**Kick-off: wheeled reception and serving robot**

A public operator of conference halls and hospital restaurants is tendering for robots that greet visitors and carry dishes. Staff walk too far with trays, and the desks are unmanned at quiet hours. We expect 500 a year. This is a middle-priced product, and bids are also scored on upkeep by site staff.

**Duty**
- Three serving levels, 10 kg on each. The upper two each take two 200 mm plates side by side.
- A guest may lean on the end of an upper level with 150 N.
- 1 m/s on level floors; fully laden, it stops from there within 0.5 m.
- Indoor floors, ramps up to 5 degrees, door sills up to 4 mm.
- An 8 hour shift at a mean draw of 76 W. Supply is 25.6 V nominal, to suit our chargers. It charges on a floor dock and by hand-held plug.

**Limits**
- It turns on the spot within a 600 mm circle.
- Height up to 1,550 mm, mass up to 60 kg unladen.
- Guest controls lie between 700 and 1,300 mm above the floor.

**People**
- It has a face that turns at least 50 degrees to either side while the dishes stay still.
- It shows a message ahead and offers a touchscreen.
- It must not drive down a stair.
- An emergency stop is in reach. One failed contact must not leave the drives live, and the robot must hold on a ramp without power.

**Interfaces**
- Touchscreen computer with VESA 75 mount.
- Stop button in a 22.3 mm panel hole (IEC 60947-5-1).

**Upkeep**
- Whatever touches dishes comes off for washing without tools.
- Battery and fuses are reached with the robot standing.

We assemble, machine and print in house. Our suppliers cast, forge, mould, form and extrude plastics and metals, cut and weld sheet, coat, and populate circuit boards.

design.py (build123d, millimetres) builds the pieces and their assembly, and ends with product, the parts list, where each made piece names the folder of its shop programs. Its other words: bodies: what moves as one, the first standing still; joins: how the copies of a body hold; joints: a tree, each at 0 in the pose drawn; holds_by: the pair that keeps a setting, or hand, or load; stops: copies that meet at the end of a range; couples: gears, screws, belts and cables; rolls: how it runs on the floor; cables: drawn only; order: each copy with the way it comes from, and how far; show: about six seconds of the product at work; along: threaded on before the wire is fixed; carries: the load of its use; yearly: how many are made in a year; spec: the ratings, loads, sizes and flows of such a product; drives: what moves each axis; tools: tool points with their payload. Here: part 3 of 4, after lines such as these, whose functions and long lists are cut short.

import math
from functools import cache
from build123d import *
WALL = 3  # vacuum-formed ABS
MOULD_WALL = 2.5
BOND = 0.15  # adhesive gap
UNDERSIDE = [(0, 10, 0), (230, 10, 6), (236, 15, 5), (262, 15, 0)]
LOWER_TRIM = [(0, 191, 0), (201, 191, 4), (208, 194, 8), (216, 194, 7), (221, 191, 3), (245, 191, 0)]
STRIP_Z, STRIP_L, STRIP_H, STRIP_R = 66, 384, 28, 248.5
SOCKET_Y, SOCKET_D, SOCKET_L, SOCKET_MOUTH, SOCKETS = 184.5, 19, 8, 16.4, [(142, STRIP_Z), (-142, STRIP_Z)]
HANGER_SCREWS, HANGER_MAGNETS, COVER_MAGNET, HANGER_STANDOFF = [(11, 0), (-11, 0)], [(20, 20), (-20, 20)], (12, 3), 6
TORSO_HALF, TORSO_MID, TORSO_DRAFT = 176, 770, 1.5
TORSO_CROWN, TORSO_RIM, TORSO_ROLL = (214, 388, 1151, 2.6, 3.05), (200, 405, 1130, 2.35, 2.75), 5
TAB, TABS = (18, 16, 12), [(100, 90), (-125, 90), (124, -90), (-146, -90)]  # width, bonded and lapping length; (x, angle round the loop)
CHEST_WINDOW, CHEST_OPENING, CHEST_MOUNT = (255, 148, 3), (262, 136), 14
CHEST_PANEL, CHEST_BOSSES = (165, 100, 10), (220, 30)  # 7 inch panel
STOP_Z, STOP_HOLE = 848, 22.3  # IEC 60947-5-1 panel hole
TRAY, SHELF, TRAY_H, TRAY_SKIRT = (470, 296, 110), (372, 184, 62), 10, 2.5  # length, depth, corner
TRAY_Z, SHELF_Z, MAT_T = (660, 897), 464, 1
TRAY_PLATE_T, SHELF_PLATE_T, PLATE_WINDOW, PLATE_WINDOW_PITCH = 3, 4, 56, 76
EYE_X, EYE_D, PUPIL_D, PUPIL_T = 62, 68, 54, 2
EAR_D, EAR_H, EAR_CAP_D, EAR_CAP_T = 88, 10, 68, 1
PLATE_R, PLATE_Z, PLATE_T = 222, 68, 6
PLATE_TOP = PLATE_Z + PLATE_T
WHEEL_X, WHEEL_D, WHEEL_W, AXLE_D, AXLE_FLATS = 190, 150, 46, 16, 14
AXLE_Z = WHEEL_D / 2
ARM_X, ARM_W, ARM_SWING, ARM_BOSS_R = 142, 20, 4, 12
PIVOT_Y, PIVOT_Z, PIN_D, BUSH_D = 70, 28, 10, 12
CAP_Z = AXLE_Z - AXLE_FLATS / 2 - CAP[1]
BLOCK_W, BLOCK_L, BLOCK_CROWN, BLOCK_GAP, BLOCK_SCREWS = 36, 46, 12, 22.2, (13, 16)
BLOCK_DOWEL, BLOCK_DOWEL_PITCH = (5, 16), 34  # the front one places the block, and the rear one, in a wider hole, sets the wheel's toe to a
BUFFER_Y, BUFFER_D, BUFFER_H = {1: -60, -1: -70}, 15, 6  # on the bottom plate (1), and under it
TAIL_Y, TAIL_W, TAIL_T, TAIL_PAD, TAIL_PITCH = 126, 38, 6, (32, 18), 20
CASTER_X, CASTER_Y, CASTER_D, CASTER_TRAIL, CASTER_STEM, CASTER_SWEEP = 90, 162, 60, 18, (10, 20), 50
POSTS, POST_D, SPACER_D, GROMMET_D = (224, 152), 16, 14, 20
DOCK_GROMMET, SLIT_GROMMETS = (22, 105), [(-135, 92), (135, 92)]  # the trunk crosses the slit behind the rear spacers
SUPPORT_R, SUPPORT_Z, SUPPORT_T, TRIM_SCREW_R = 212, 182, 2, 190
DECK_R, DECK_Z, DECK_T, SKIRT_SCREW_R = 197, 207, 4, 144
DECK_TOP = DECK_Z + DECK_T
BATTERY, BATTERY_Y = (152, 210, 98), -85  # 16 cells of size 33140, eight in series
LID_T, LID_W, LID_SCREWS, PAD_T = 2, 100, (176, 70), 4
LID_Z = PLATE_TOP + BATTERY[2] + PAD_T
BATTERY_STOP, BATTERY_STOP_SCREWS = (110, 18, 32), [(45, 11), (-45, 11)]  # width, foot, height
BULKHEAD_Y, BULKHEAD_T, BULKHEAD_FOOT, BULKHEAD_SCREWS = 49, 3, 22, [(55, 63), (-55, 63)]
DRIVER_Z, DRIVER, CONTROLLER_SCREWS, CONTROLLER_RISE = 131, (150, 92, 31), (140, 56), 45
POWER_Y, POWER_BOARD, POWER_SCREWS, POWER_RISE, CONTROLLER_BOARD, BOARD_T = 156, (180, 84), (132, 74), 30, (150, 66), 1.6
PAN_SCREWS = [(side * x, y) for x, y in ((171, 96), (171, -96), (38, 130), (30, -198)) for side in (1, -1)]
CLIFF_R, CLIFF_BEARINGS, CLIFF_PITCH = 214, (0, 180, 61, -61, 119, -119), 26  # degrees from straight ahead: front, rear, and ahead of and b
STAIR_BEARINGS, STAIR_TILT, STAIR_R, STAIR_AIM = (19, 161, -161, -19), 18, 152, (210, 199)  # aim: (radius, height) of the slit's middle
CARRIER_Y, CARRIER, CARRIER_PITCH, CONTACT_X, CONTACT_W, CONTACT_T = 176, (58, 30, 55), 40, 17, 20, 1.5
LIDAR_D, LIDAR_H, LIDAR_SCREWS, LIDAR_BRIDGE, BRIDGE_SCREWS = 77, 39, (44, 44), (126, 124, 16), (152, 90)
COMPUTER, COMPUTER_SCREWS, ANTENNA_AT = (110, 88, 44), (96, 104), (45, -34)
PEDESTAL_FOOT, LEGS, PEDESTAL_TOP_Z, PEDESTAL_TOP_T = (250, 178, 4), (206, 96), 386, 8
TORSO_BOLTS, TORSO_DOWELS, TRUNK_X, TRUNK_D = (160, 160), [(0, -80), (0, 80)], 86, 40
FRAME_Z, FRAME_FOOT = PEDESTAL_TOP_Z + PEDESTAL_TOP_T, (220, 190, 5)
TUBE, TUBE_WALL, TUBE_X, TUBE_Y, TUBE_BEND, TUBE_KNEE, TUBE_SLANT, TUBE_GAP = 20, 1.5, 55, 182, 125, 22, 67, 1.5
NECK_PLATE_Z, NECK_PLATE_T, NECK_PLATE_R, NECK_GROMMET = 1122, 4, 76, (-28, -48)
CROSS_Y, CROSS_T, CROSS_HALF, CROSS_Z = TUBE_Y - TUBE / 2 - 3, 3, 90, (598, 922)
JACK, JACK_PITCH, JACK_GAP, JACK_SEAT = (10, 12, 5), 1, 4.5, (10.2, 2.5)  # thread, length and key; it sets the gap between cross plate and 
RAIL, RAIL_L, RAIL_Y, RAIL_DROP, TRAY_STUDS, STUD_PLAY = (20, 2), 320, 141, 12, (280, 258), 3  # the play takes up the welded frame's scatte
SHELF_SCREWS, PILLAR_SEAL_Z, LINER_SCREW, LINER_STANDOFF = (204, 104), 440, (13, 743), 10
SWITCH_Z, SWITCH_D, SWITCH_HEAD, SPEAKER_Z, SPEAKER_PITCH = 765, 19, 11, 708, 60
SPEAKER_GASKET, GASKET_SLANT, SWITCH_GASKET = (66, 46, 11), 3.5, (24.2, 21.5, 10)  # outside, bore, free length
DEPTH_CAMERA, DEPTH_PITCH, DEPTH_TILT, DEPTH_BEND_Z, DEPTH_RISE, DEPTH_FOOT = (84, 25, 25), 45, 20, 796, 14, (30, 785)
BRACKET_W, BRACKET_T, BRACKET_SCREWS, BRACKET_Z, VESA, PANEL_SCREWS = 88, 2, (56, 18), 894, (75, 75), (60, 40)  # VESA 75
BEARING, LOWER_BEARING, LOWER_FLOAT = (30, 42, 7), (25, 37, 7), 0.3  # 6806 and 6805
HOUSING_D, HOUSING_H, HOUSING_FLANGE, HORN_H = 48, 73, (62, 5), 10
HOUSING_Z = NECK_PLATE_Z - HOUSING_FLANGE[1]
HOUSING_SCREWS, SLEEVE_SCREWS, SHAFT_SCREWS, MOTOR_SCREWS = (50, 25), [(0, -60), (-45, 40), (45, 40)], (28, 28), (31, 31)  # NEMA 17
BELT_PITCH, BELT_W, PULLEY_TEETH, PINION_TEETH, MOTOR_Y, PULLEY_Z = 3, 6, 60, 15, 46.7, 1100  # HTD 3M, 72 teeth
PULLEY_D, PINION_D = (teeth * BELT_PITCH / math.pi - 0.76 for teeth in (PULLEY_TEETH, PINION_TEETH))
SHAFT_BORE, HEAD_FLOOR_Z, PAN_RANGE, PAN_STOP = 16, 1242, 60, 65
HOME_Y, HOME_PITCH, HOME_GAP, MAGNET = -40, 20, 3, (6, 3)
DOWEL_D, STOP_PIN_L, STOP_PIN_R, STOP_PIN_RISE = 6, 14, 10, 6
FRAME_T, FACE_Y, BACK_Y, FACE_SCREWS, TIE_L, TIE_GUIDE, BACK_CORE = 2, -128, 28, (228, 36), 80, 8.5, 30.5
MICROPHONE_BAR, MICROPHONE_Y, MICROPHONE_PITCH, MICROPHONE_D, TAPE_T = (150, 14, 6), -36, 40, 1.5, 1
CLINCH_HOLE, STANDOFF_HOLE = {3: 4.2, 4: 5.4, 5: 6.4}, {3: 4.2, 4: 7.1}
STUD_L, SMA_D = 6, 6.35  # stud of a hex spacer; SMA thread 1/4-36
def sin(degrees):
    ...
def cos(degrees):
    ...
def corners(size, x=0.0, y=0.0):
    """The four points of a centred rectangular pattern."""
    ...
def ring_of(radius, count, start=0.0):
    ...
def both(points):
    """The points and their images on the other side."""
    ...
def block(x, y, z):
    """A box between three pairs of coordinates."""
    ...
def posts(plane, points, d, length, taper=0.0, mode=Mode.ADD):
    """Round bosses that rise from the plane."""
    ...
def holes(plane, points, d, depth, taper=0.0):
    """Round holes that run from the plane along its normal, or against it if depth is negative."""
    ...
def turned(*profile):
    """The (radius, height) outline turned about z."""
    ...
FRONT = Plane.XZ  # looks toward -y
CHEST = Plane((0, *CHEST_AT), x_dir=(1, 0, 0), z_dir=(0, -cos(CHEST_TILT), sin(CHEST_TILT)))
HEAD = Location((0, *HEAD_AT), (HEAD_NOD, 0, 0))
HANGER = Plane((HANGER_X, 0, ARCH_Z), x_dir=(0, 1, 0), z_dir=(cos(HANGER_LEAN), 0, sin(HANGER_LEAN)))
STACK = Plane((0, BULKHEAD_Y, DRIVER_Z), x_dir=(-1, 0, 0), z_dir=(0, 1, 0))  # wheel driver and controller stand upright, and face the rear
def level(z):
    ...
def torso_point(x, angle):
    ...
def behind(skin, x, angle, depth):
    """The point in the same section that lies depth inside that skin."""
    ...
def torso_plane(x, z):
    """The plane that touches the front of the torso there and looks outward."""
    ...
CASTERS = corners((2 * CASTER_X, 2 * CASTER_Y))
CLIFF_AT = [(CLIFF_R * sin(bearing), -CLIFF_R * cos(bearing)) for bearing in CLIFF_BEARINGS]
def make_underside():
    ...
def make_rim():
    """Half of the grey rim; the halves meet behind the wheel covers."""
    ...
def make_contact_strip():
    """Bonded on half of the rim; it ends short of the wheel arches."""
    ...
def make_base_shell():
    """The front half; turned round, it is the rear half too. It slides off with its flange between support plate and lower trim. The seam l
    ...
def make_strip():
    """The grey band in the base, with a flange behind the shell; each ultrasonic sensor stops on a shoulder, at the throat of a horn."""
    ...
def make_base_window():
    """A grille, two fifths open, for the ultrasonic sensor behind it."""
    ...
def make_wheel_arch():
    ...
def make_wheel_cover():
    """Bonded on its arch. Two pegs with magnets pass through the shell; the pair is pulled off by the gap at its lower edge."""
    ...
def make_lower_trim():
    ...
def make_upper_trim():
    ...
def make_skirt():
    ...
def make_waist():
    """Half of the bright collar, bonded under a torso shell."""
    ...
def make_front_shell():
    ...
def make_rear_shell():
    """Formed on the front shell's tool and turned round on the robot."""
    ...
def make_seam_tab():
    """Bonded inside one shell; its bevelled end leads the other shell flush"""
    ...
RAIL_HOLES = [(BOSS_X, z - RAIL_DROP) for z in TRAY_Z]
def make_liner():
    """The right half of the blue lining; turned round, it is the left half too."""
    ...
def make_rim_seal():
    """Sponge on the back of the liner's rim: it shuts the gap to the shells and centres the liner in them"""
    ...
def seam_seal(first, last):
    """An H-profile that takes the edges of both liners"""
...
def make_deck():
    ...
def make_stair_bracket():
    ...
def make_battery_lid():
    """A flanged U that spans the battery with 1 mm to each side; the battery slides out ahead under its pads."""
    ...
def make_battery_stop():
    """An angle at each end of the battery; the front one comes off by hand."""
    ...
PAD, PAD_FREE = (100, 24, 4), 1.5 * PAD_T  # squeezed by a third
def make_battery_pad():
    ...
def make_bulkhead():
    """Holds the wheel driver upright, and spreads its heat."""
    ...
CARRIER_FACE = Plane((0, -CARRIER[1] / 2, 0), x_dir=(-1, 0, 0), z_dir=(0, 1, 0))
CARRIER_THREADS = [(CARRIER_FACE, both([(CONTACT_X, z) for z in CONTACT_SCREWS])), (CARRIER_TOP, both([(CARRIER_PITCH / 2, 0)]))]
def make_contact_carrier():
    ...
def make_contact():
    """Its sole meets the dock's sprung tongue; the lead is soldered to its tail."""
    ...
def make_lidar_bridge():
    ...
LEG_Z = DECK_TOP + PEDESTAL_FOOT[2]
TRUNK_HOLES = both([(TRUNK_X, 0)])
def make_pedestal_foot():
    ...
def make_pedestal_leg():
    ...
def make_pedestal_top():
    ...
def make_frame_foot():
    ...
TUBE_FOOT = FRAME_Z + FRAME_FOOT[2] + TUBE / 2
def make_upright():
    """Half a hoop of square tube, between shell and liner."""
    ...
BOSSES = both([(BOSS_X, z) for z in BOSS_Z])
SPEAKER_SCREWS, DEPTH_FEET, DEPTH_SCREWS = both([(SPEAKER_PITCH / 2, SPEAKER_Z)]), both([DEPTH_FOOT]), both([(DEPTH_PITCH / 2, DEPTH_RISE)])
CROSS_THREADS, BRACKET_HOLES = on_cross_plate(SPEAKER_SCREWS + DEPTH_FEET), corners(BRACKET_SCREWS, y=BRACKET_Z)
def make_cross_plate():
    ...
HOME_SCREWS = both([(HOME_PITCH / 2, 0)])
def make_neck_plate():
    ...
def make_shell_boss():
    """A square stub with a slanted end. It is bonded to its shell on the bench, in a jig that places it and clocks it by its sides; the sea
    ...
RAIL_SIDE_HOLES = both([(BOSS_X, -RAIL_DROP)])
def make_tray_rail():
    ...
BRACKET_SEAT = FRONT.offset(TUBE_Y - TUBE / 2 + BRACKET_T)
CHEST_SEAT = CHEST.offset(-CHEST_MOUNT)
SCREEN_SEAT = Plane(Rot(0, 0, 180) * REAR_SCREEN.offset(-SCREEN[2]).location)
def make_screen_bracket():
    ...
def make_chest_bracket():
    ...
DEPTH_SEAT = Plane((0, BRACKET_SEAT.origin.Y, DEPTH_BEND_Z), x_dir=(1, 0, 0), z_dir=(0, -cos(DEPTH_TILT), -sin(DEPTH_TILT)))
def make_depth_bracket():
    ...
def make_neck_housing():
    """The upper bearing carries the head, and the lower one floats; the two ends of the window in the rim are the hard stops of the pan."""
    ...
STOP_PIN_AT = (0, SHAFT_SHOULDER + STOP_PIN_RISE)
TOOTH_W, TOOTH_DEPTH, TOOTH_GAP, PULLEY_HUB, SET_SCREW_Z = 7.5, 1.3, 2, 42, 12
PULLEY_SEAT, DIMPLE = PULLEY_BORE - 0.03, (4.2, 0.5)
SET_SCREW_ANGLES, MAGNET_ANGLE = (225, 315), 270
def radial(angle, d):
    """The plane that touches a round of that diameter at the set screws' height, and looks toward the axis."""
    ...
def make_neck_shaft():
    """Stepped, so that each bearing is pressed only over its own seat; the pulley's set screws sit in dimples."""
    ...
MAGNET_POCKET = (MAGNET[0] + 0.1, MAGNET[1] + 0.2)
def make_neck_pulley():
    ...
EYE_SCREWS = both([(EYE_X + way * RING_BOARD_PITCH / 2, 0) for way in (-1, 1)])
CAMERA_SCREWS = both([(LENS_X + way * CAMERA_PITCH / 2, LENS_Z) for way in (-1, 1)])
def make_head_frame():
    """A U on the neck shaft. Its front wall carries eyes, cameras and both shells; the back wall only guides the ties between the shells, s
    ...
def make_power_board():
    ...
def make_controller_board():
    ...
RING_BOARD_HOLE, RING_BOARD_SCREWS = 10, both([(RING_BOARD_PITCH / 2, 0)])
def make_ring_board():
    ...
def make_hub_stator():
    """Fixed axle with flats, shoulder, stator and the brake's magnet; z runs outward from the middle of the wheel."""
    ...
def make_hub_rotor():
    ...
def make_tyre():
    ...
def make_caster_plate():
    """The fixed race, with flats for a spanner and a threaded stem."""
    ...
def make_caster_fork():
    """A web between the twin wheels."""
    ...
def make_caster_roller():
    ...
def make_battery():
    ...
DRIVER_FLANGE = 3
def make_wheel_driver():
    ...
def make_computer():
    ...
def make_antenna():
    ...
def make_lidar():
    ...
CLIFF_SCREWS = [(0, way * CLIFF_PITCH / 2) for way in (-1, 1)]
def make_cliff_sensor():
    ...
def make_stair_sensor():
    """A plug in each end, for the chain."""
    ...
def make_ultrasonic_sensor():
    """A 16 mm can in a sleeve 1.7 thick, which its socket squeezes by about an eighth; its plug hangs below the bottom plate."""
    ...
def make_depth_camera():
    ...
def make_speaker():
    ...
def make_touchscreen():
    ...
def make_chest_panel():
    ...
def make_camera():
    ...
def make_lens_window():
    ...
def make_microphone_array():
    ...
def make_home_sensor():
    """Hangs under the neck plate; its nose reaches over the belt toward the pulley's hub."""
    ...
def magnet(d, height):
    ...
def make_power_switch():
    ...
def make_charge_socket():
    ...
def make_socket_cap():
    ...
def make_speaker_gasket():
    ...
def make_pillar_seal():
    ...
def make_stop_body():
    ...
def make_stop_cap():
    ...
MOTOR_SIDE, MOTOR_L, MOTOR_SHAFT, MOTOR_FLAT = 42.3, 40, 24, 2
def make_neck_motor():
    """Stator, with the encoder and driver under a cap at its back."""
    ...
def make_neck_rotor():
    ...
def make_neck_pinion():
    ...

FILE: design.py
def make_neck_belt():
    slant = math.degrees(math.asin((PULLEY_D - PINION_D) / 2 / MOTOR_Y))
    with BuildPart() as belt:
        with BuildSketch():
            for out, mode in ((1.25, Mode.ADD), (0.02, Mode.SUBTRACT)):
                big, small = PULLEY_D / 2 + out, PINION_D / 2 + out
                a, b = (big * cos(slant), big * sin(slant)), (small * cos(slant), MOTOR_Y + small * sin(slant))
                with BuildLine():
                    Line(a, b)
                    ThreePointArc(b, (0, MOTOR_Y + small), (-b[0], b[1]))
                    Line((-b[0], b[1]), (-a[0], a[1]))
                    ThreePointArc((-a[0], a[1]), (0, -big), a)
                make_face(mode=mode)
        extrude(amount=BELT_W)
    return belt.part


def inner_ring(bearing):
    return sleeve(bearing[0] + 4.5, bearing[0], bearing[2])


def outer_ring(bearing):
    return sleeve(bearing[1], bearing[0] + 4.56, bearing[2])


def make_bush():
    r = PIN_D / 2 + 0.02
    with BuildPart() as bush:
        turned((r, 1), (9, 1), (9, 0), (BUSH_D / 2, 0), (BUSH_D / 2, -8.5), (BUSH_D / 2 - 0.4, -9), (r, -9))
    return bush.part


def buffer(d, height, thread, stud):
    with BuildPart() as pad:
        turned((0, height), (d / 2 - 1, height), (d / 2, height - 1), (d / 2, 0), (thread / 2, 0), (thread / 2, -stud), (0, -stud))
    return pad.part


def grommet(hole, grip, length):
    """A flanged rubber sleeve, 0.8 over its hole where it grips."""
    r = hole / 2
    with BuildPart() as bush:
        turned((r - 1.5, 1.5), (r + 1.5, 1.5), (r + 1.5, 0), (r + 0.4, 0), (r + 0.4, 1 - grip), (r - 0.3, 0.3 - grip), (r - 0.3, -length), (r - 1.5, -length))
    return bush.part


# ---------------------------------------------------------------- fasteners
KEYS = {"cap": {3: 2.5, 4: 3, 5: 4, 6: 5, 8: 6}, "button": {3: 2, 4: 2.5, 5: 3, 6: 4, 8: 5}}
CAP_HEADS, BUTTON_HEADS = {3: 5.5, 4: 7, 5: 8.5, 6: 10, 8: 13}, {3: 5.7, 4: 7.6, 5: 9.5, 6: 10.5, 8: 14}
PAN_HEADS = {2: (4, 1.6), 2.9: (5.5, 2.4)}


def hexagon(z, across, height, mode=Mode.ADD):
    with BuildSketch(level(z)) as outline:
        RegularPolygon(across / 2, 6, major_radius=False)
    extrude(outline.sketch, height, mode=mode)


@cache
def screw(name):
    """A screw by its standard's name, such as ISO4762 M4x10."""
    standard, size = name.split()
    d, length = (float(v) for v in size.lstrip("M").split("x"))
    r = d / 2
    tip = [(r, 0.8 * d - length), (0.1 * d, -length)] if standard == "TAPPING" else [(r, 0.1 * d - length), (r - 0.1 * d, -length)]
    with BuildPart() as part:
        if standard == "ISO4026":
            turned((0, 0), (r, 0), *tip, (0, -length))
            hexagon(0, r, -r, Mode.SUBTRACT)
        elif standard == "ISO4762":
            head = CAP_HEADS[d] / 2
            turned((0, d), (head - 0.1 * d, d), (head, 0.9 * d), (head, 0), (r, 0), *tip, (0, -length))
            hexagon(d, KEYS["cap"][d], -0.55 * d, Mode.SUBTRACT)
        elif standard == "ISO10642":
            turned((0, 0), (1.12 * d, 0), (r, -0.62 * d), *tip, (0, -length))
            hexagon(0, KEYS["button"][d], -0.45 * d, Mode.SUBTRACT)
        elif standard == "ISO7380":
            head, height = BUTTON_HEADS[d] / 2, 0.55 * d
            turned((0, height), (0.42 * head, height), (0.9 * head, 0.4 * height), (head, 0.15 * height), (head, 0), (r, 0), *tip, (0, -length))
            hexagon(height, KEYS["button"][d], -0.6 * height, Mode.SUBTRACT)
        else:
            head, height = PAN_HEADS[d][0] / 2, PAN_HEADS[d][1]
            turned((0, height), (0.6 * head, height), (head, 0.5 * height), (head, 0), (r, 0), *tip, (0, -length))
            with Locations((0, 0, height)):
                Box(head, 0.2 * d, height, mode=Mode.SUBTRACT)
                Box(0.2 * d, head, height, mode=Mode.SUBTRACT)
    return part.part


def nut(d, across, height):
    with BuildPart() as part:
        hexagon(0, across, height)
        holes(Plane.XY, [(0, 0)], d, height)
    return part.part


def flange_screw(length):
    """M4 to ISO 7380-2: the flange spreads its load on plastic."""
    with BuildPart() as part:
        add(screw(f"ISO7380 M4x{length}"))
        posts(Plane.XY, [(0, 0)], 9.4, 0.8)
    return part.part


def make_thumb_screw():
    with BuildPart() as part:
        turned((0, 9.5), (7.5, 9.5), (8, 9), (8, 6.5), (7.5, 6), (4, 6), (4, 0), (2, 0), (2, -7.6), (1.6, -8), (0, -8))
    return part.part


def make_jack_screw():
    """A hollow set screw; its tip stands on z = 0, and an M4 screw passes through its key's hexagon."""
    d, length, key = JACK
    with BuildPart() as part:
        turned((0, 0), (d / 2 - 0.6, 0), (d / 2, 0.6), (d / 2, length - 0.6), (d / 2 - 0.6, length), (0, length))
        hexagon(0, key, length, Mode.SUBTRACT)
    return part.part


def lock_nut(d, across, height, overall):
    with BuildPart() as part:
        add(nut(d, across, height))
        turned((d / 2, height), (0.47 * across, height), (0.4 * across, overall), (d / 2, overall))
    return part.part


def press_stud(d, length):
    with BuildPart() as part:
        turned((0, 0), (d / 2, 0), (d / 2, length - 0.1 * d), (0.4 * d, length), (0, length))
    return part.part


def clinch_nut(d):
    r, height = {3: (3.15, 1.5), 4: (3.95, 2), 5: (4.35, 2)}[d]
    with BuildPart() as part:
        turned((d / 2, -0.9), (CLINCH_HOLE[d] / 2, -0.9), (CLINCH_HOLE[d] / 2, 0), (r, 0), (r, height), (d / 2, height))
    return part.part


def pillar_thread(d, length):
    return min(2.5 * d - 1, length - 1)


def hex_spacer(d, length):
    """A brass pillar on z = 0, with a stud below and a thread above."""
    with BuildPart() as part:
        hexagon(0, CAP_HEADS[d], length)
        posts(Plane.XY, [(0, 0)], d, -STUD_L)
        holes(level(length), [(0, 0)], d, -pillar_thread(d, length))
    return part.part


def make_pin_clip():
    with BuildPart() as clip:
        add(sleeve(16, CLIP_GROOVE[0], 1))
        add(block((0, 10), (-3.3, 3.3), (0, 1)), mode=Mode.SUBTRACT)
    return clip.part


def dowel(d, length):
    r, lead = d / 2, d / 10
    with BuildPart() as pin:
        turned((0, 0), (r - lead, 0), (r, lead), (r, length - lead), (r - lead, length), (0, length))
    return pin.part


def make_boss_insert():
    with BuildPart() as insert:
        turned((2, 0), (2.5, 0), (2.5, -8), (2, -8))
    return insert.part


# ---------------------------------------------------------------- where the copies sit
HERE, TURN, FLIP = Location(), Rot(0, 0, 180), Rot(180, 0, 0)
PAIR = (HERE, TURN)
STOP_SEAT = Plane(TURN * torso_plane(0, STOP_Z).location)
CARRIER_AT = Pos(0, CARRIER_Y, PLATE_Z - CARRIER[2])
BRIDGE_TOP = DECK_TOP + LIDAR_BRIDGE[2] + FRAME_T
CONTROLLER_SEAT, POWER_Z = STACK.offset(DRIVER_FLANGE + CONTROLLER_RISE), PLATE_TOP + POWER_RISE
FOOT_TOP, PAN_TOP = FRAME_Z + FRAME_FOOT[2], UNDERSIDE[0][1] + WALL
CROSS_IN, CROSS_OUT = FRONT.offset(CROSS_Y), FRONT.offset(CROSS_Y + CROSS_T)
EYE_BOARD, EYE_STANDOFF, WASHER = FACE.offset(10), 12, (16, 8.4, 1.6)


def on(plane, points=((0, 0),), flip=False):
    """Places on a plane; flipped, they look the other way."""
    return [plane.location * Pos(*point) * (FLIP if flip else HERE) for point in points]


def over(z, points=((0, 0),)):
    return on(level(z), points)


def under(z, points=((0, 0),)):
    return on(level(z), points, True)


def within(frames, places):
    return [frame * place for frame in frames for place in places]


def outward(x, y, z):
    """Right and left, with z pointing away from the middle."""
    return [Plane((side * x, y, z), x_dir=(0, side, 0), z_dir=(side, 0, 0)).location for side in (1, -1)]


def boss_place(x, z):
    slope = torso_plane(x, z).z_dir
    return Plane((x, -CROSS_Y - CROSS_T - JACK_GAP, z), x_dir=(-slope.X, 0, -slope.Z), z_dir=(0, -1, 0)).location


def tab_place(x, angle):
    """Inside the front shell, at the top (angle 90) or the bottom of its seam."""
    way = math.copysign(1, angle)
    first, last = (behind(torso_point, x + side * way * TAB[0] / 2, angle, WALL + BOND) for side in (-1, 1))
    seam, heel = (torso_point(x, angle - way * turn) for turn in (0, math.degrees(TAB[1] / TORSO_RIM[0])))
    return Plane((first + last) / 2, x_dir=last - first, z_dir=(last - first).cross(seam - heel)).location


AXLES = over(AXLE_Z, both([(ARM_X, 0)]))
BATTERY_STOPS = within([Pos(0, BATTERY_Y, PLATE_TOP)], within(PAIR[::-1], [Pos(0, BATTERY_END, 0)]))  # front, rear
STAIRS = [Rot(0, 0, bearing) for bearing in STAIR_BEARINGS]
CLIFFS = [Pos(x, y, PLATE_Z) * Rot(0, 0, bearing + 90) * FLIP for (x, y), bearing in zip(CLIFF_AT, CLIFF_BEARINGS)]
TRAYS = [Pos(0, 0, z) for z in TRAY_Z]
TRAY_LIFT, SHELF_LIFT = TRAY_PLATE_T - TRAY_SKIRT, SHELF_PLATE_T - TRAY_SKIRT
TRAY_WASHER, DIMPLE_SEAT = (12, 4.3, 1.6), DIMPLE[1] + 0.3
DEPTH_PLACE, HOME_PLACE = on(DEPTH_SEAT, [(0, DEPTH_RISE)]), under(NECK_PLATE_Z, [(0, HOME_Y)])
ROOF = Plane(HEAD * roof_plane().location)
RAILS = within(TRAYS, within(PAIR, [Pos(0, -RAIL_Y, 0)]))
BOSS_PLACES = within(PAIR, [boss_place(x, z) for x, z in BOSSES])
EYES, EARS = ([HEAD * plane(side).location for side in (1, -1)] for plane in (eye_plane, ear_plane))
RING_BOARDS = [*within([HEAD], on(EYE_BOARD, both([(EYE_X, 0)]))), *within(EARS, [Rot(0, 0, 90)])]
SWITCH_PLACES = within(PAIR, on(CROSS_IN, [(0, SWITCH_Z)], True))

PLACES = {
    # chassis
    "Bottom plate": over(PLATE_Z),

    "Grommet": [*over(PLATE_TOP, [DOCK_GROMMET]), *over(SUPPORT_Z + SUPPORT_T, SLIT_GROMMETS), *over(DECK_TOP, SLIT_GROMMETS), *over(SLEEVE_Z, [NECK_GROMMET])],
    "Caster plate": over(0, CASTERS),
    "Caster fork": over(0, CASTERS),
    "Caster roller": [Pos(x, y + CASTER_TRAIL, CASTER_D / 2) * Rot(0, 90, 0) for x, y in CASTERS],
    "Caster nut": over(PLATE_TOP, CASTERS),
    "Cliff sensor": CLIFFS,
    "Cliff screw": within(CLIFFS, over(2.5, CLIFF_SCREWS)),
    "Contact carrier": [CARRIER_AT],
    "Contact": within([CARRIER_AT], over(0, both([(CONTACT_X, 0)]))),
    "Contact screw": within([CARRIER_AT], on(CARRIER_FACE.offset(-CONTACT_T), CARRIER_THREADS[0][1], True)),
    "Carrier screw": over(PLATE_TOP, CARRIER_SCREWS),
    # suspension and wheels: right, then left
    "Pivot block": over(PIVOT_Z, ARMS),
    "Block dowel": over(PLATE_TOP - BLOCK_DOWEL[1], DOWEL_HOLES),
    "Block screw": over(PLATE_TOP, BLOCK_HOLES),
    "Rebound buffer": over(PLATE_TOP, both([(ARM_X, BUFFER_Y[1])])),
    "Bump buffer": under(PLATE_Z, both([(ARM_X, BUFFER_Y[-1])])),
    "Swing arm": AXLES,
    "Bush": within(over(PIVOT_Z, ARMS), outward(ARM_W / 2, 0, 0)),
    "Pivot pin": outward(ARM_X + BLOCK_W / 2, PIVOT_Y, PIVOT_Z),
    "Pin clip": within(outward(ARM_X - BLOCK_W / 2 - 1.25, PIVOT_Y, PIVOT_Z), [Rot(0, 0, -90)]),
    "Hub stator": outward(WHEEL_X, 0, AXLE_Z),
    "Hub rotor": outward(WHEEL_X, 0, AXLE_Z),
    "Tyre": outward(WHEEL_X, 0, AXLE_Z),
    "Axle cap": within(AXLES, over(CAP_Z - AXLE_Z)),
    "Cap screw": within(AXLES, under(CAP_Z - AXLE_Z, CAP_HOLES)),
    "Tail plate": [Pos(ARM_X, TAIL_Y, PLATE_Z), Pos(-ARM_X, TAIL_Y, PLATE_Z + TAIL_T) * Rot(0, 180, 0)],
    "Tail screw": within(AXLES, over(ARM_PAD + TAIL_T, PAD_THREADS)),
    # battery and boards
    "Battery": over(PLATE_TOP, [(0, BATTERY_Y)]),
    "Battery lid": under(LID_Z + LID_T, [(0, BATTERY_Y)]),
    "Battery stop": BATTERY_STOPS,
    "Battery pad": [*within(BATTERY_STOPS, on(FRONT, [(0, BATTERY_STOP[2] - PAD[1] / 2 - 2)])), *under(LID_Z, [(0, BATTERY_Y + way * LID_SCREWS[1] / 2) for way in (-1, 1)])],
    "Lid screw": over(PLATE_TOP + LID_T, corners(LID_SCREWS, y=BATTERY_Y) + REAR_STOP_SCREWS),
    "Thumb screw": over(PLATE_TOP + LID_T, FRONT_STOP_SCREWS),
    "Bulkhead": [HERE],
    "Bulkhead screw": over(PLATE_TOP + BULKHEAD_T, BULKHEAD_SCREWS),
    "Wheel driver": on(STACK),
    "Controller pillar": on(STACK.offset(DRIVER_FLANGE), corners(CONTROLLER_SCREWS)),
    "Controller board": on(CONTROLLER_SEAT),
    "Power pillar": over(PLATE_TOP, POWER_PILLARS),
    "Power board": over(POWER_Z, [(0, POWER_Y)]),
    "Board screw": [*on(CONTROLLER_SEAT.offset(BOARD_T), corners(CONTROLLER_SCREWS)), *over(POWER_Z + BOARD_T, POWER_PILLARS)],
    # posts and base skin
    "Post": over(PLATE_TOP, corners(POSTS)),
    "Post screw": under(PLATE_Z, corners(POSTS)),
    "Support plate": [HERE],
    "Support standoff": [*over(SUPPORT_Z, ring_of(TRIM_SCREW_R, 6)), *within(PAIR, on(HANGER.offset(-SUPPORT_T), HANGER_SCREWS))],
    "Base shell": list(PAIR),
    "Strip": list(PAIR),
    "Ultrasonic sensor": within(PAIR, on(FRONT.offset(SOCKET_Y), SOCKETS)),
    "Base window": within(PAIR, [HERE, Pos(0, 0, 2 * STRIP_Z) * Rot(0, 180, 0)]),
    "Wheel arch": list(PAIR),
    "Wheel cover": list(PAIR),
    "Cover magnet": within(PAIR, on(HANGER, HANGER_MAGNETS)),
    "Shell screw": within(PAIR, on(HANGER.offset(HANGER_STANDOFF - SUPPORT_T + WALL + 0.5), HANGER_SCREWS)),
    "Lower trim": [HERE],
    "Trim screw": over(LOWER_TRIM[0][1], ring_of(TRIM_SCREW_R, 6)),
    "Underside pillar": under(PLATE_Z, PAN_SCREWS),
    "Underside": [HERE],
    "Rim": list(PAIR),
    "Contact strip": list(PAIR),
    "Underside screw": under(PAN_TOP - WALL, PAN_SCREWS),
    # deck, pedestal and skirt
    "Slit spacer": over(SUPPORT_Z + SUPPORT_T, corners(POSTS)),
    "Deck": over(DECK_Z),
    "Stair bracket": STAIRS,
    "Stair sensor": within(STAIRS, on(STAIR_SEAT)),
    "Stair screw": within(STAIRS, on(STAIR_SEAT.offset(-BRACKET_T), STAIR_SCREWS, True)),
    "Stair bracket screw": over(DECK_TOP + BRACKET_T, DECK_THREADS[3]),
    "Lidar bridge": over(DECK_TOP),
    "Bridge standoff": over(BRIDGE_TOP - FRAME_T, corners(COMPUTER_SCREWS)),
    "Lidar": over(BRIDGE_TOP - FRAME_T),
    "Lidar screw": over(BRIDGE_TOP, corners(LIDAR_SCREWS)),
    "Computer": over(BRIDGE_TOP + 6),
    "Antenna": over(BRIDGE_TOP + 6 + COMPUTER[2], [ANTENNA_AT]),
    "Computer screw": over(BRIDGE_TOP + 8, corners(COMPUTER_SCREWS)),
    "Bridge screw": over(DECK_TOP + FRAME_T, corners(BRIDGE_SCREWS)),
    "Pedestal foot": over(DECK_TOP),
    "Pedestal leg": over(LEG_Z, corners(LEGS)),
    "Pedestal top": over(PEDESTAL_TOP_Z),
    "Dowel": over(FRAME_Z - 7, TORSO_DOWELS),
    "Trunk grommet": under(PEDESTAL_TOP_Z, TRUNK_HOLES),
    "Post bolt": over(LEG_Z, corners(POSTS)),
    "Upper trim": [HERE],
    "Skirt": [HERE],
    "Skirt screw": over(DECK_TOP + WALL, ring_of(SKIRT_SCREW_R, 4)),
    # torso frame: front, then rear
    "Frame foot": over(FRAME_Z),
    "Upright": within(PAIR, over(TUBE_FOOT, both([(TUBE_X, 0)]))),
    "Neck plate": over(NECK_PLATE_Z),
    "Cross plate": within(PAIR, on(CROSS_IN, [(0, TORSO_MID)])),
    "Bracket nut": within(PAIR, on(CROSS_IN, BRACKET_HOLES, True)),
    "Frame nut": within(PAIR, on(CROSS_OUT, both(RAIL_HOLES))),
    "Liner standoff": within(PAIR, on(CROSS_OUT, both([LINER_SCREW]), True)),
    "Torso washer": over(FOOT_TOP, corners(TORSO_BOLTS)),
    "Torso bolt": over(FOOT_TOP + WASHER[2], corners(TORSO_BOLTS)),
    "Speaker": within(PAIR, on(CROSS_OUT, [(0, SPEAKER_Z)])),
    "Speaker screw": within(PAIR, on(CROSS_OUT.offset(2.5), SPEAKER_SCREWS)),
    "Speaker gasket": within(PAIR, on(CROSS_IN, [(0, SPEAKER_Z)], True)),
    "Depth bracket": [HERE],
    "Depth camera": DEPTH_PLACE,
    "Depth screw": on(DEPTH_SEAT.offset(-BRACKET_T), DEPTH_SCREWS, True),
    "Depth bracket screw": on(BRACKET_SEAT, DEPTH_FEET),
    "Power switch": SWITCH_PLACES[:1],
    "Charge socket": SWITCH_PLACES[1:],
    "Panel nut": within(SWITCH_PLACES, under(-CROSS_T)),
    "Switch gasket": SWITCH_PLACES,
    "Socket cap": SWITCH_PLACES[1:],
    "Chest bracket": [HERE],
    "Screen bracket": [TURN],
    "Bracket screw": within(PAIR, on(BRACKET_SEAT, BRACKET_HOLES)),
    "Chest panel": on(CHEST_SEAT),
    "Panel screw": on(CHEST_SEAT.offset(-BRACKET_T), corners(PANEL_SCREWS), True),
    # torso skin
    "Front shell": [HERE],
    "Rear shell": [TURN],
    "Seam tab": within(PAIR, [tab_place(*tab) for tab in TABS]),
    "Shell boss": BOSS_PLACES,
    "Boss insert": within(BOSS_PLACES, under(JACK_SEAT[1])),
    "Jack screw": within(BOSS_PLACES, under(JACK_SEAT[1])),
    "Boss screw": within(BOSS_PLACES, under(JACK_SEAT[1] - JACK[1])),
    "Waist": list(PAIR),
    "Slot insert": [HERE],
    "Bezel": [HERE],
    "Bezel screw": on(CHEST_SEAT.offset(-BRACKET_T), corners(CHEST_BOSSES), True),
    "Chest window": on(CHEST.offset(0.1 - CHEST_WINDOW[2])),
    "Bright ring": on(CHEST.offset(0.1 - CHEST_WINDOW[2])),
    "Stop body": on(STOP_SEAT),
    "Stop cap": on(STOP_SEAT),
    "Stop nut": on(STOP_SEAT.offset(-WALL - 0.15), flip=True),
    "Surround": [HERE],
    "Touchscreen": within([TURN], on(SCREEN_SEAT)),
    "Screen screw": within([TURN], on(SCREEN_SEAT.offset(-BRACKET_T), corners(VESA), True)),
    "Liner": list(PAIR),
    "Rim seal": list(PAIR),
    "Lower seam seal": [HERE],
    "Upper seam seal": [HERE],
    "Liner screw": within(PAIR, on(CROSS_OUT.offset(-LINER_STANDOFF - WALL - 0.5), both([LINER_SCREW]), True)),
    "Pillar seal": over(PILLAR_SEAL_Z, corners(SHELF_SCREWS)),
    "Shelf pillar": over(FOOT_TOP, corners(SHELF_SCREWS)),
    "Shelf plate": over(SHELF_Z),
    "Shelf screw": over(SHELF_Z + SHELF_PLATE_T - 0.12, corners(SHELF_SCREWS)),
    "Shelf": over(SHELF_Z + SHELF_LIFT),
    "Shelf mat": over(SHELF_Z + SHELF_PLATE_T + MOULD_WALL),
    "Rail spacer": within(RAILS, on(FRONT, RAIL_SIDE_HOLES)),
    "Tray rail": RAILS,
    "Rail screw": within(RAILS, on(FRONT.offset(-RAIL[1]), RAIL_SIDE_HOLES, True)),
    "Tray plate": TRAYS,
    "Tray stud": within(TRAYS, under(TRAY_PLATE_T, corners(TRAY_STUDS))),
    "Tray washer": within(TRAYS, under(-RAIL[1], corners(TRAY_STUDS))),
    "Tray nut": within(TRAYS, under(-RAIL[1] - TRAY_WASHER[2], corners(TRAY_STUDS))),
    "Tray": within(TRAYS, over(TRAY_LIFT)),
    "Tray mat": within(TRAYS, over(TRAY_PLATE_T + MOULD_WALL)),
    # neck
    "Neck housing": over(HOUSING_Z),
    "Housing screw": under(HOUSING_Z, corners(HOUSING_SCREWS)),
    "Bearing outer": over(HOUSING_Z + HOUSING_H - BEARING[2]),
    "Bearing inner": over(HOUSING_Z + HOUSING_H - BEARING[2]),
    "Lower bearing outer": over(HOUSING_Z),
    "Lower bearing inner": over(HOUSING_Z),
    "Neck shaft": over(PULLEY_Z),
    "Stop pin": within(over(PULLEY_Z), on(FRONT.offset(STOP_PIN_R), [STOP_PIN_AT])),
    "Neck pulley": over(PULLEY_Z),
    "Pulley set screw": within(over(PULLEY_Z), [radial(angle, PULLEY_SEAT).offset(DIMPLE_SEAT - 8).location * FLIP for angle in SET_SCREW_ANGLES]),
    "Home magnet": within(over(PULLEY_Z), on(radial(MAGNET_ANGLE, PULLEY_HUB).offset(MAGNET_POCKET[1]), flip=True)),
    "Home sensor": HOME_PLACE,
    "Home screw": within(HOME_PLACE, over(2, HOME_SCREWS)),
    "Neck motor": over(SLEEVE_Z, [(0, MOTOR_Y)]),
    "Neck rotor": over(SLEEVE_Z, [(0, MOTOR_Y)]),
    "Motor screw": under(NECK_PLATE_Z, corners(MOTOR_SCREWS, y=MOTOR_Y)),
    "Neck pinion": over(PULLEY_Z, [(0, MOTOR_Y)]),
    "Pinion set screw": on(Plane.YZ.offset(MOTOR_FLAT + 4), [(MOTOR_Y, PULLEY_Z + SET_SCREW_Z)]),
    "Neck belt": over(PULLEY_Z + (TOOTH_W - BELT_W) / 2),
    "Neck sleeve": over(SLEEVE_Z),
    "Sleeve screw": over(SLEEVE_Z + MOULD_WALL, SLEEVE_SCREWS),
    # head
    "Head frame": [HEAD],
    "Eye standoff": within([HEAD], on(FACE.offset(-FRAME_T), EYE_SCREWS)),
    "Head screw": over(HEAD_FLOOR_Z + FRAME_T, corners(SHAFT_SCREWS)),
    "Camera": within([HEAD], on(FACE.offset(-FRAME_T), LENSES, True)),
    "Camera screw": within([HEAD], on(FACE, CAMERA_SCREWS)),
    "Ring board": RING_BOARDS,
    "Eye screw": within(RING_BOARDS[:2], over(BOARD_T, RING_BOARD_SCREWS)),
    "Ear screw": within(RING_BOARDS[2:], over(BOARD_T, RING_BOARD_SCREWS)),
    "Ear nut": within(RING_BOARDS[2:], under(-MOULD_WALL, RING_BOARD_SCREWS)),
    "Head rear": [HEAD],
    "Microphone tape": on(ROOF.offset(-TAPE_T)),
    "Microphone array": on(ROOF.offset(-TAPE_T - MICROPHONE_BAR[2])),
    "Back insert": within([HEAD], on(BACK_BOSSES, corners(FACE_SCREWS))),
    "Head tie": within([HEAD], [place for k in (0, 1) for place in on(BACK_BOSSES.offset(k * TIE_L), corners(FACE_SCREWS))]),
    "Head front": [HEAD],
    "Face screw": within([HEAD], on(FACE.offset(MOULD_WALL), corners(FACE_SCREWS))),
    "Lens window": within([HEAD], on(BROW.offset(-2.9), LENSES)),
    "Visor": [HEAD],
    "Eye ring": EYES,
    "Pupil": within(EYES, over(1.5)),
    "Ear ring": within(EARS, over(0.1)),
    "Ear cap": within(EARS, over(EAR_H - 1)),
}

# Screws that clamp metal to metal in the chassis and the neck are set with medium thread locker. It cracks ABS, so the screws of skins and inserts
# have a dry nylon patch instead, and are tightened to 0.5 N m (M4) or 0.15 N m (M3), which puts at most 17 MPa on the plastic.
FLANGE_SCREWS = {"Shell screw": 8, "Trim screw": 8, "Underside screw": 10, "Skirt screw": 8, "Liner screw": 8, "Boss screw": 20}
SCREWS = {
    "ISO7380 M5x10": ["Bulkhead screw"],
    "ISO7380 M3x6": ["Cliff screw", "Board screw", "Stair screw", "Stair bracket screw", "Lidar screw", "Computer screw", "Speaker screw", "Depth screw", "Depth bracket screw", "Panel screw",
                     "Home screw", "Eye screw", "Sleeve screw"],
    "ISO7380 M4x10": ["Contact screw"],
    "ISO10642 M4x10": ["Shelf screw"],
    "ISO7380 M4x16": ["Carrier screw"],
    "ISO4762 M5x16": ["Block screw"],
    "ISO4762 M6x25": ["Cap screw"],  # 5 N m
    "ISO4762 M6x20": ["Tail screw"],
    "ISO7380 M4x6": ["Bridge screw"],
    "ISO7380 M4x8": ["Lid screw", "Bracket screw", "Screen screw", "Head screw"],
    "ISO4762 M8x20": ["Post screw"],
    "ISO4762 M8x50": ["Post bolt"],
    "ISO4762 M8x16": ["Torso bolt"],
    "ISO7380 M5x35": ["Rail screw"],
    "ISO4762 M3x8": ["Housing screw", "Motor screw"],
    "ISO4762 M4x10": ["Face screw"],
    "ISO4026 M4x8": ["Pulley set screw"],
    "ISO4026 M3x4": ["Pinion set screw"],
    "ISO7045 M2x6": ["Camera screw"],
    "ISO7380 M3x8": ["Ear screw"],
    "TAPPING 2.9x9.5": ["Bezel screw"],
}
SCREW_OF = {name: standard for standard, names in SCREWS.items() for name in names}


def copies(name, piece=None):
    """The piece, or the screw of that name, at each of its places."""
    piece = piece or (flange_screw(FLANGE_SCREWS[name]) if name in FLANGE_SCREWS else screw(SCREW_OF[name]))
    return [place * piece for place in PLACES[name]]


if __name__ == "__main__":
    assembly = Compound(children=[
        *copies("Bottom plate", make_bottom_plate()),  # Bottom plate
        *copies("Grommet", grommet(GROMMET_D, PLATE_T, PLATE_T)),  # Grommet
        *copies("Caster plate", make_caster_plate()),  # Caster plate
        *copies("Caster fork", make_caster_fork()),  # Caster fork
        *copies("Caster roller", make_caster_roller()),  # Caster roller
        *copies("Caster nut", lock_nut(10, 16, 8.4, 11.4)),  # Caster nut
        *copies("Cliff sensor", make_cliff_sensor()),  # Cliff sensor
        *copies("Cliff screw"),  # Cliff screw
        *copies("Contact carrier", make_contact_carrier()),  # Contact carrier
        *copies("Contact", make_contact()),  # Contact
        *copies("Contact screw"),  # Contact screw
        *copies("Carrier screw"),  # Carrier screw
        *copies("Pivot block", make_pivot_block()),  # Pivot block
        *copies("Block dowel", dowel(*BLOCK_DOWEL)),  # Block dowel
        *copies("Block screw"),  # Block screw
        *copies("Rebound buffer", buffer(BUFFER_D, BUFFER_H, 4, 6)),  # Rebound buffer
        *copies("Bump buffer", buffer(BUFFER_D, BUFFER_H, 4, 6)),  # Bump buffer
        *copies("Swing arm", make_swing_arm()),  # Swing arm
        *copies("Bush", make_bush()),  # Bush
        *copies("Pivot pin", make_pivot_pin()),  # Pivot pin
        *copies("Pin clip", make_pin_clip()),  # Pin clip
        *copies("Hub stator", make_hub_stator()),  # Hub stator
        *copies("Hub rotor", make_hub_rotor()),  # Hub rotor
        *copies("Tyre", make_tyre()),  # Tyre
        *copies("Axle cap", make_axle_cap()),  # Axle cap
        *copies("Cap screw"),  # Cap screw
        *copies("Tail plate", make_tail_plate()),  # Tail plate
        *copies("Tail screw"),  # Tail screw
        *copies("Battery pad", make_battery_pad()),  # Battery pad
        *copies("Battery", make_battery()),  # Battery
        *copies("Battery lid", make_battery_lid()),  # Battery lid
        *copies("Battery stop", make_battery_stop()),  # Battery stop
        *copies("Lid screw"),  # Lid screw
        *copies("Thumb screw", make_thumb_screw()),  # Thumb screw
        *copies("Bulkhead", make_bulkhead()),  # Bulkhead
        *copies("Bulkhead screw"),  # Bulkhead screw
        *copies("Wheel driver", make_wheel_driver()),  # Wheel driver
        *copies("Controller pillar", hex_spacer(3, CONTROLLER_RISE)),  # Controller pillar
        *copies("Controller board", make_controller_board()),  # Controller board
        *copies("Power pillar", hex_spacer(3, POWER_RISE)),  # Power pillar
        *copies("Power board", make_power_board()),  # Power board
        *copies("Board screw"),  # Board screw
        *copies("Post", make_post()),  # Post
        *copies("Post screw"),  # Post screw
        *copies("Support plate", make_support_plate()),  # Support plate
        *copies("Support standoff", sleeve(STANDOFF_HOLE[4], 4, HANGER_STANDOFF)),  # Support standoff
        *copies("Base shell", make_base_shell()),  # Base shell
        *copies("Strip", make_strip()),  # Strip
        *copies("Ultrasonic sensor", make_ultrasonic_sensor()),  # Ultrasonic sensor
        *copies("Base window", make_base_window()),  # Base window
        *copies("Wheel arch", make_wheel_arch()),  # Wheel arch
        *copies("Wheel cover", make_wheel_cover()),  # Wheel cover
        *copies("Cover magnet", magnet(*COVER_MAGNET)),  # Cover magnet
        *copies("Lower trim", make_lower_trim()),  # Lower trim
        *copies("Trim screw"),  # Trim screw
        *copies("Shell screw"),  # Shell screw
        *copies("Underside pillar", hex_spacer(4, PLATE_Z - PAN_TOP)),  # Underside pillar
        *copies("Underside", make_underside()),  # Underside
        *copies("Rim", make_rim()),  # Rim
        *copies("Contact strip", make_contact_strip()),  # Contact strip
        *copies("Underside screw"),  # Underside screw
        *copies("Slit spacer", make_slit_spacer()),  # Slit spacer
        *copies("Deck", make_deck()),  # Deck
        *copies("Stair bracket", make_stair_bracket()),  # Stair bracket
        *copies("Stair sensor", make_stair_sensor()),  # Stair sensor
        *copies("Stair screw"),  # Stair screw
        *copies("Stair bracket screw"),  # Stair bracket screw
        *copies("Lidar bridge", make_lidar_bridge()),  # Lidar bridge
        *copies("Bridge standoff", sleeve(STANDOFF_HOLE[3], 3, 8)),  # Bridge standoff
        *copies("Lidar", make_lidar()),  # Lidar
        *copies("Lidar screw"),  # Lidar screw
        *copies("Computer", make_computer()),  # Computer
        *copies("Antenna", make_antenna()),  # Antenna
        *copies("Computer screw"),  # Computer screw
        *copies("Bridge screw"),  # Bridge screw
        *copies("Pedestal foot", make_pedestal_foot()),  # Pedestal foot
        *copies("Pedestal leg", make_pedestal_leg()),  # Pedestal leg
        *copies("Pedestal top", make_pedestal_top()),  # Pedestal top
        *copies("Dowel", dowel(DOWEL_D, 12)),  # Dowel
        *copies("Trunk grommet", grommet(TRUNK_D, PEDESTAL_TOP_T, FOOT_TOP + 1 - PEDESTAL_TOP_Z)),  # Trunk grommet
        *copies("Post bolt"),  # Post bolt
        *copies("Upper trim", make_upper_trim()),  # Upper trim
        *copies("Skirt", make_skirt()),  # Skirt
        *copies("Skirt screw"),  # Skirt screw
        *copies("Frame foot", make_frame_foot()),  # Frame foot
        *copies("Upright", make_upright()),  # Upright
        *copies("Neck plate", make_neck_plate()),  # Neck plate
        *copies("Cross plate", make_cross_plate()),  # Cross plate
        *copies("Bracket nut", clinch_nut(4)),  # Bracket nut
        *copies("Frame nut", clinch_nut(5)),  # Frame nut
        *copies("Liner standoff", sleeve(STANDOFF_HOLE[4], 4, LINER_STANDOFF)),  # Liner standoff
        *copies("Torso washer", sleeve(*WASHER)),  # Torso washer
        *copies("Torso bolt"),  # Torso bolt
        *copies("Speaker", make_speaker()),  # Speaker
        *copies("Speaker screw"),  # Speaker screw
        *copies("Speaker gasket", make_speaker_gasket()),  # Speaker gasket
        *copies("Depth bracket", make_depth_bracket()),  # Depth bracket
        *copies("Depth camera", make_depth_camera()),  # Depth camera
        *copies("Depth screw"),  # Depth screw
        *copies("Depth bracket screw"),  # Depth bracket screw
        *copies("Power switch", make_power_switch()),  # Power switch
        *copies("Charge socket", make_charge_socket()),  # Charge socket
        *copies("Panel nut", nut(SWITCH_D, 22, 3)),  # Panel nut
        *copies("Switch gasket", sleeve(*SWITCH_GASKET)),  # Switch gasket
        *copies("Socket cap", make_socket_cap()),  # Socket cap
        *copies("Chest bracket", make_chest_bracket()),  # Chest bracket
        *copies("Screen bracket", make_screen_bracket()),  # Screen bracket
        *copies("Bracket screw"),  # Bracket screw
        *copies("Chest panel", make_chest_panel()),  # Chest panel
        *copies("Panel screw"),  # Panel screw
        *copies("Front shell", make_front_shell()),  # Front shell
        *copies("Rear shell", make_rear_shell()),  # Rear shell
        *copies("Seam tab", make_seam_tab()),  # Seam tab
        *copies("Shell boss", make_shell_boss()),  # Shell boss
        *copies("Boss insert", make_boss_insert()),  # Boss insert
        *copies("Jack screw", make_jack_screw()),  # Jack screw
        *copies("Boss screw"),  # Boss screw
        *copies("Waist", make_waist()),  # Waist
        *copies("Slot insert", make_slot_insert()),  # Slot insert
        *copies("Bezel", make_bezel()),  # Bezel
        *copies("Bezel screw"),  # Bezel screw
        *copies("Chest window", make_chest_window()),  # Chest window
        *copies("Bright ring", make_bright_ring()),  # Bright ring
        *copies("Stop body", make_stop_body()),  # Stop body
        *copies("Stop cap", make_stop_cap()),  # Stop cap
        *copies("Stop nut", nut(22, 27, 4)),  # Stop nut
        *copies("Surround", make_surround()),  # Surround
        *copies("Touchscreen", make_touchscreen()),  # Touchscreen
        *copies("Screen screw"),  # Screen screw
        *copies("Liner", make_liner()),  # Liner
        *copies("Rim seal", make_rim_seal()),  # Rim seal
        *copies("Lower seam seal", seam_seal(-164, -16)),  # Lower seam seal
        *copies("Upper seam seal", seam_seal(1.5, 178.5)),  # Upper seam seal
        *copies("Liner screw"),  # Liner screw
        *copies("Pillar seal", make_pillar_seal()),  # Pillar seal
        *copies("Shelf pillar", hex_spacer(4, SHELF_Z - FOOT_TOP)),  # Shelf pillar
        *copies("Shelf plate", make_shelf_plate()),  # Shelf plate
        *copies("Shelf screw"),  # Shelf screw
        *copies("Shelf", make_shelf()),  # Shelf
        *copies("Shelf mat", make_shelf_mat()),  # Shelf mat
        *copies("Rail spacer", make_rail_spacer()),  # Rail spacer
        *copies("Tray rail", make_tray_rail()),  # Tray rail
        *copies("Rail screw"),  # Rail screw
        *copies("Tray plate", make_tray_plate()),  # Tray plate
        *copies("Tray stud", press_stud(4, 15)),  # Tray stud
        *copies("Tray washer", sleeve(*TRAY_WASHER)),  # Tray washer
        *copies("Tray nut", lock_nut(4, 7, 3.2, 5)),  # Tray nut
        *copies("Tray", make_tray()),  # Tray
        *copies("Tray mat", make_tray_mat()),  # Tray mat
        *copies("Neck housing", make_neck_housing()),  # Neck housing
        *copies("Housing screw"),  # Housing screw
        *copies("Bearing outer", outer_ring(BEARING)),  # Bearing outer

        *copies("Bearing inner", inner_ring(BEARING)),  # Bearing inner
        *copies("Lower bearing outer", outer_ring(LOWER_BEARING)),  # Lower bearing outer
        *copies("Lower bearing inner", inner_ring(LOWER_BEARING)),  # Lower bearing inner
        *copies("Neck shaft", make_neck_shaft()),  # Neck shaft
        *copies("Stop pin", dowel(DOWEL_D, STOP_PIN_L)),  # Stop pin
        *copies("Neck pulley", make_neck_pulley()),  # Neck pulley
        *copies("Pulley set screw"),  # Pulley set screw
        *copies("Home magnet", magnet(*MAGNET)),  # Home magnet
        *copies("Home sensor", make_home_sensor()),  # Home sensor
        *copies("Home screw"),  # Home screw
        *copies("Neck motor", make_neck_motor()),  # Neck motor
        *copies("Neck rotor", make_neck_rotor()),  # Neck rotor
        *copies("Motor screw"),  # Motor screw
        *copies("Neck pinion", make_neck_pinion()),  # Neck pinion
        *copies("Pinion set screw"),  # Pinion set screw
        *copies("Neck belt", make_neck_belt()),  # Neck belt
        *copies("Neck sleeve", make_neck_sleeve()),  # Neck sleeve
        *copies("Sleeve screw"),  # Sleeve screw
        *copies("Head frame", make_head_frame()),  # Head frame
        *copies("Eye standoff", sleeve(STANDOFF_HOLE[3], 3, EYE_STANDOFF)),  # Eye standoff
        *copies("Head screw"),  # Head screw
        *copies("Camera", make_camera()),  # Camera
        *copies("Camera screw"),  # Camera screw
        *copies("Ring board", make_ring_board()),  # Ring board
        *copies("Eye screw"),  # Eye screw
        *copies("Ear screw"),  # Ear screw
        *copies("Ear nut", nut(3, 5.5, 2.4)),  # Ear nut
        *copies("Head rear", make_head_rear()),  # Head rear
        *copies("Microphone tape", make_microphone_tape()),  # Microphone tape
        *copies("Microphone array", make_microphone_array()),  # Microphone array
        *copies("Back insert", make_boss_insert()),  # Back insert
        *copies("Head tie", hex_spacer(4, TIE_L)),  # Head tie
        *copies("Head front", make_head_front()),  # Head front
        *copies("Face screw"),  # Face screw
        *copies("Lens window", make_lens_window()),  # Lens window
        *copies("Visor", make_visor()),  # Visor
        *copies("Eye ring", make_eye_ring()),  # Eye ring
        *copies("Pupil", make_pupil()),  # Pupil
        *copies("Ear ring", make_ear_ring()),  # Ear ring
        *copies("Ear cap", make_ear_cap()),  # Ear cap
    ])


# ---------------------------------------------------------------- the product
def named(name, *numbers):
    """Names of the copies with these numbers, or of all."""
    return [f"{name}-{k}" for k in numbers or range(1, len(PLACES[name]) + 1)]


def every(*names):
    return [copy for name in names for copy in named(name)]


def made(material, finish, *names, **more):
    return {name: {"folder": name.lower().replace(" ", "_"), "material": material, "finish": finish, **more} for name in names}


def bought(what, finish, material, grams=None, threads=(), **more):
    return {"bought": what, "finish": finish, "material": material, **({"grams": grams} if grams else {}), **({"threads": list(threads)} if threads else {}), **more}


PITCH = {2: 0.4, 3: 0.5, 4: 0.7, 6: 1, 10: 1.5, SMA_D: 0.706, 19: 1, 22: 1}


def thread(d, start, end, points=((0, 0),), male=False, pitch=None):
    return [{"male": male, "d": d, "pitch": pitch or PITCH[d], "from": [x, y, start], "to": [x, y, end]} for x, y in points]


def pillar(d, length, finish="brass", material="brass C360"):
    return bought(f"hex spacer M{d}x{length:g} male-female", finish, material, threads=thread(d, length, length - pillar_thread(d, length)) + thread(d, 0, -STUD_L, male=True))


WHITE, BLUE, PALE_BLUE, SILVER, CYAN = "#f3f3f3 paint", "#92bdec paint", "#a9bdf7 plastic", "#b7b9bc paint", "#45d5f7 plastic"
HUB_MOTOR = "hub servo motor 150 mm, 24 V 150 W, 5 N m rated and 12 peak, with Hall sensors, 4096-count encoder and spring-applied brake 4 N m, 24 V 6 W"
CASTER = "twin-wheel swivel caster 60 mm with polyurethane treads and M10 x 20 stem, 50 kg"
STEPPER = "closed-loop stepper motor NEMA 17, 24 V 1.5 A, 0.42 N m, with magnetic encoder, home input and CAN driver"
NECK_BEARING, LOWER_NECK_BEARING = "ball bearing 6806-2RS 30 x 42 x 7", "ball bearing 6805-2RS 25 x 37 x 7"
STOP_BUTTON = "emergency stop button 22 mm, latching, two NC contacts 24 V 3 A"

PIECES = {
    **made("mild steel S235", "#30333a paint", "Bottom plate", "Support plate", "Pedestal foot", "Pedestal leg", "Pedestal top", "Frame foot", "Upright", "Neck plate", "Cross plate"),
    **made("mild steel S235", "zinc steel", "Axle cap", "Tail plate", "Bulkhead"),
    **made("steel DC01", "zinc steel", "Battery lid", "Battery stop", "Screen bracket", "Chest bracket", "Depth bracket", "Stair bracket"),
    **made("free-cutting steel 11SMnPb30", "zinc steel", "Post"),
    **made("free-cutting steel 11SMnPb30", "blackened steel", "Slit spacer"),
    **made("stainless steel 303", "stainless steel", "Pivot pin"),
    **made("aluminium 6061-T6", "aluminium", "Swing arm", "Pivot block", "Rail spacer", "Neck housing", "Neck shaft", "Neck pulley"),
    **made("aluminium 6063-T6", BLUE, "Tray rail"),
    **made("aluminium 5052-H32", BLUE, "Tray plate", "Shelf plate"),
    **made("aluminium 5052-H32", "aluminium", "Lidar bridge", "Head frame"),
    **made("aluminium 5052-H32", "black paint", "Deck"),
    **made("copper", "nickel", "Contact"),
    **made("acetal (POM)", "black plastic", "Contact carrier"),
    **made("foam", "dark grey foam", "Battery pad", "Microphone tape"),
    **made("silicone", "#b9bbc0 rubber", "Tray mat", "Shelf mat"),
    **made("ABS", "black plastic", "Underside"),
    **made("ABS", "#43121a plastic", "Lower trim", "Upper trim"),
    **made("ABS", BLUE, "Base shell", "Wheel cover", "Liner", "Bezel"),
    **made("ABS", SILVER, "Rim", "Strip"),
    **made("ABS", "#e8e8ea paint", "Skirt"),
    **made("ABS", "chrome", "Waist", "Bright ring"),
    **made("ABS", WHITE, "Front shell", "Rear shell", "Surround", "Head front", "Head rear"),
    **made("ABS", "white plastic", "Shell boss", "Seam tab"),
    **made("ABS", PALE_BLUE, "Tray", "Shelf"),
    **made("ABS", "#b0b0b2 plastic", "Neck sleeve"),
    **made("PC", "#66552e plastic", "Base window"),
    **made("PC", "#f1eaa4 plastic", "Wheel arch"),
    **made("PC", "#39405f clear plastic", "Slot insert"),
    **made("ABS", "#1d1d1f plastic", "Visor"),
    **made("PC", CYAN, "Eye ring", "Ear ring"),
    **made("acrylic", "#222224 plastic", "Chest window", "Pupil", "Ear cap"),
    **made("FR4", "green", "Power board", "Controller board", "Ring board"),
    **{name: {"bought": standard} for name, standard in SCREW_OF.items()},
    **{name: bought(f"flanged button head screw M4 x {length}", "zinc steel", "bolt steel 23MnB4", threads=thread(4, 0, -length, male=True)) for name, length in FLANGE_SCREWS.items()},
    "Caster nut": {"bought": "ISO7040 M10"},
    "Pin clip": {"bought": "DIN6799 8"},
    "Block dowel": {"bought": "ISO2338 5x16"},
    "Dowel": {"bought": "ISO2338 6x12"},
    "Stop pin": {"bought": "ISO2338 6x14"},
    "Torso washer": {"bought": "ISO7089 M8"},
    "Bracket nut": {"bought": "CLINCH M4"},
    "Frame nut": {"bought": "CLINCH M5"},
    "Liner standoff": {"bought": "STANDOFF M4x10"},
    "Support standoff": {"bought": "STANDOFF M4x6"},
    "Tray stud": {"bought": "STUD M4x15"},
    "Tray washer": bought("heavy hardened washer 4.3 x 12 x 1.6", "zinc steel", "steel C45"),
    "Tray nut": {"bought": "ISO10511 M4"},
    "Home magnet": {"bought": "MAGNET 6x3"},
    "Ear nut": {"bought": "ISO4032 M3"},
    "Cover magnet": {"bought": "MAGNET 12x3"},
    "Bridge standoff": {"bought": "STANDOFF M3x8"},
    "Eye standoff": {"bought": "STANDOFF M3x12"},
    "Boss insert": {"bought": "INSERT M4x8"},
    "Back insert": {"bought": "INSERT M4x8"},
    "Controller pillar": pillar(3, CONTROLLER_RISE),
    "Power pillar": pillar(3, POWER_RISE),
    "Underside pillar": pillar(4, PLATE_Z - PAN_TOP),
    "Shelf pillar": pillar(4, SHELF_Z - FOOT_TOP),
    "Head tie": pillar(4, TIE_L, "aluminium", "aluminium 6061-T6"),
    "Thumb screw": bought("knurled thumb screw M4 x 8, DIN 464", "zinc steel", "free-cutting steel 11SMnPb30", threads=thread(4, 0, -8, male=True)),
    "Jack screw": bought("hollow set screw M10x1 x 12 with a 5 mm through hexagon and a locking patch", "zinc steel", "bolt steel 23MnB4", threads=thread(JACK[0], 0, JACK[1], male=True, pitch=JACK_PITCH)),
    "Hub stator": bought(HUB_MOTOR, "steel", "steel C45", 1780),
    "Hub rotor": bought(HUB_MOTOR, "black paint", "aluminium A380", 1070),
    "Tyre": bought(HUB_MOTOR, "black rubber", "rubber NR", 320),
    "Caster plate": bought(CASTER, "zinc steel", "mild steel S235", 80, thread(CASTER_STEM[0], PLATE_Z, PLATE_Z + CASTER_STEM[1], male=True)),
    "Caster fork": bought(CASTER, "black plastic", "PA6-GF30", 60),
    "Caster roller": bought(CASTER, "dark grey plastic", "PA6", 80),
    "Bush": bought("flanged plain bush 10 x 12 x 10", "bronze", "phosphor bronze"),
    **{name: bought("rubber buffer 15 x 6 with M4 stud", "black rubber", "rubber NR", threads=thread(4, 0, -6, male=True)) for name in ("Rebound buffer", "Bump buffer")},
    "Grommet": bought("push-in rubber grommet for a 20 mm hole", "black rubber", "rubber EPDM"),
    "Trunk grommet": bought("push-in rubber grommet for a 40 mm hole", "black rubber", "rubber EPDM"),
    "Contact strip": bought("self-adhesive safety contact strip 20 mm deep, for an 8.2 kilohm loop, with 8 mm of give after switching", "black rubber", "rubber CR", 150),
    "Rim seal": bought("self-adhesive sponge seal, 4 mm wide", "#92bdec rubber", "foam", 15),
    **{name: bought("H-profile seal for 3 mm sheet", "#92bdec rubber", "silicone", 18) for name in ("Lower seam seal", "Upper seam seal")},
    "Pillar seal": bought("rubber sealing bush for a 12 mm hole, bore 7", "#92bdec rubber", "silicone"),
    "Speaker gasket": bought("self-adhesive foam gasket 66 x 46 x 11", "dark grey foam", "foam"),
    "Switch gasket": bought("rubber sealing sleeve for a 24 mm hole, bore 21.5", "#92bdec rubber", "silicone"),
    "Socket cap": bought("rubber splash cap for a 19 mm socket", "black rubber", "silicone"),
    "Battery": bought("LiFePO4 battery pack 25.6 V 30 Ah with protection board, thermistor and charge counter on CAN", "#2a9fd6 plastic", "ABS", 5800),
    "Wheel driver": bought("dual hub servo driver 24 V, 2 x 15 A, CAN, with 24 V enable input and ready contact", "black paint", "aluminium 6063-T6", 430),
    "Computer": bought("navigation computer 12 V 20 W with fan, Wi-Fi and audio amplifier", "dark grey paint", "aluminium 6063-T6", 480, thread(SMA_D, COMPUTER[2], COMPUTER[2] - 6, [ANTENNA_AT])),
    "Antenna": bought("Wi-Fi stub antenna, SMA", "black plastic", "ABS", 10, thread(SMA_D, 0, -5, male=True)),
    "Lidar": bought("360 degree lidar 905 nm, 30 m, 5 V 2 W", "black plastic", "PC", 190, thread(3, 0, -6, corners(LIDAR_SCREWS))),
    "Cliff sensor": bought("infrared cliff sensor 5 V, analogue output of 2.5 V at most", "black plastic", "ABS", 8),
    "Stair sensor": bought("infrared time-of-flight range sensor 5 V 0.3 W, 2 m, 2 degree beam, 100 Hz, CAN", "black plastic", "ABS", 6, thread(3, 0, 5, STAIR_SCREWS)),
    "Ultrasonic sensor": bought("ultrasonic range sensor 16 mm, 5 V, in a rubber sleeve", "black rubber", "rubber EPDM", 6),
    "Depth camera": bought("depth camera USB 5 V 2 W", "black paint", "aluminium 6063-T6", 75, thread(3, 0, 5, both([(DEPTH_PITCH / 2, 0)]))),
    "Speaker": bought("speaker 50 mm, 4 ohm 3 W", "black plastic", "ABS", 55),
    "Touchscreen": bought("10.1 inch touch panel computer 12 V 12 W, VESA 75", "#232325 plastic", "glass", 850, thread(4, 0, 8, corners(VESA))),
    "Chest panel": bought("7 inch display module 5 V 2.5 W, 800 x 480", "black plastic", "glass", 190, thread(3, 0, 6, corners(PANEL_SCREWS))),
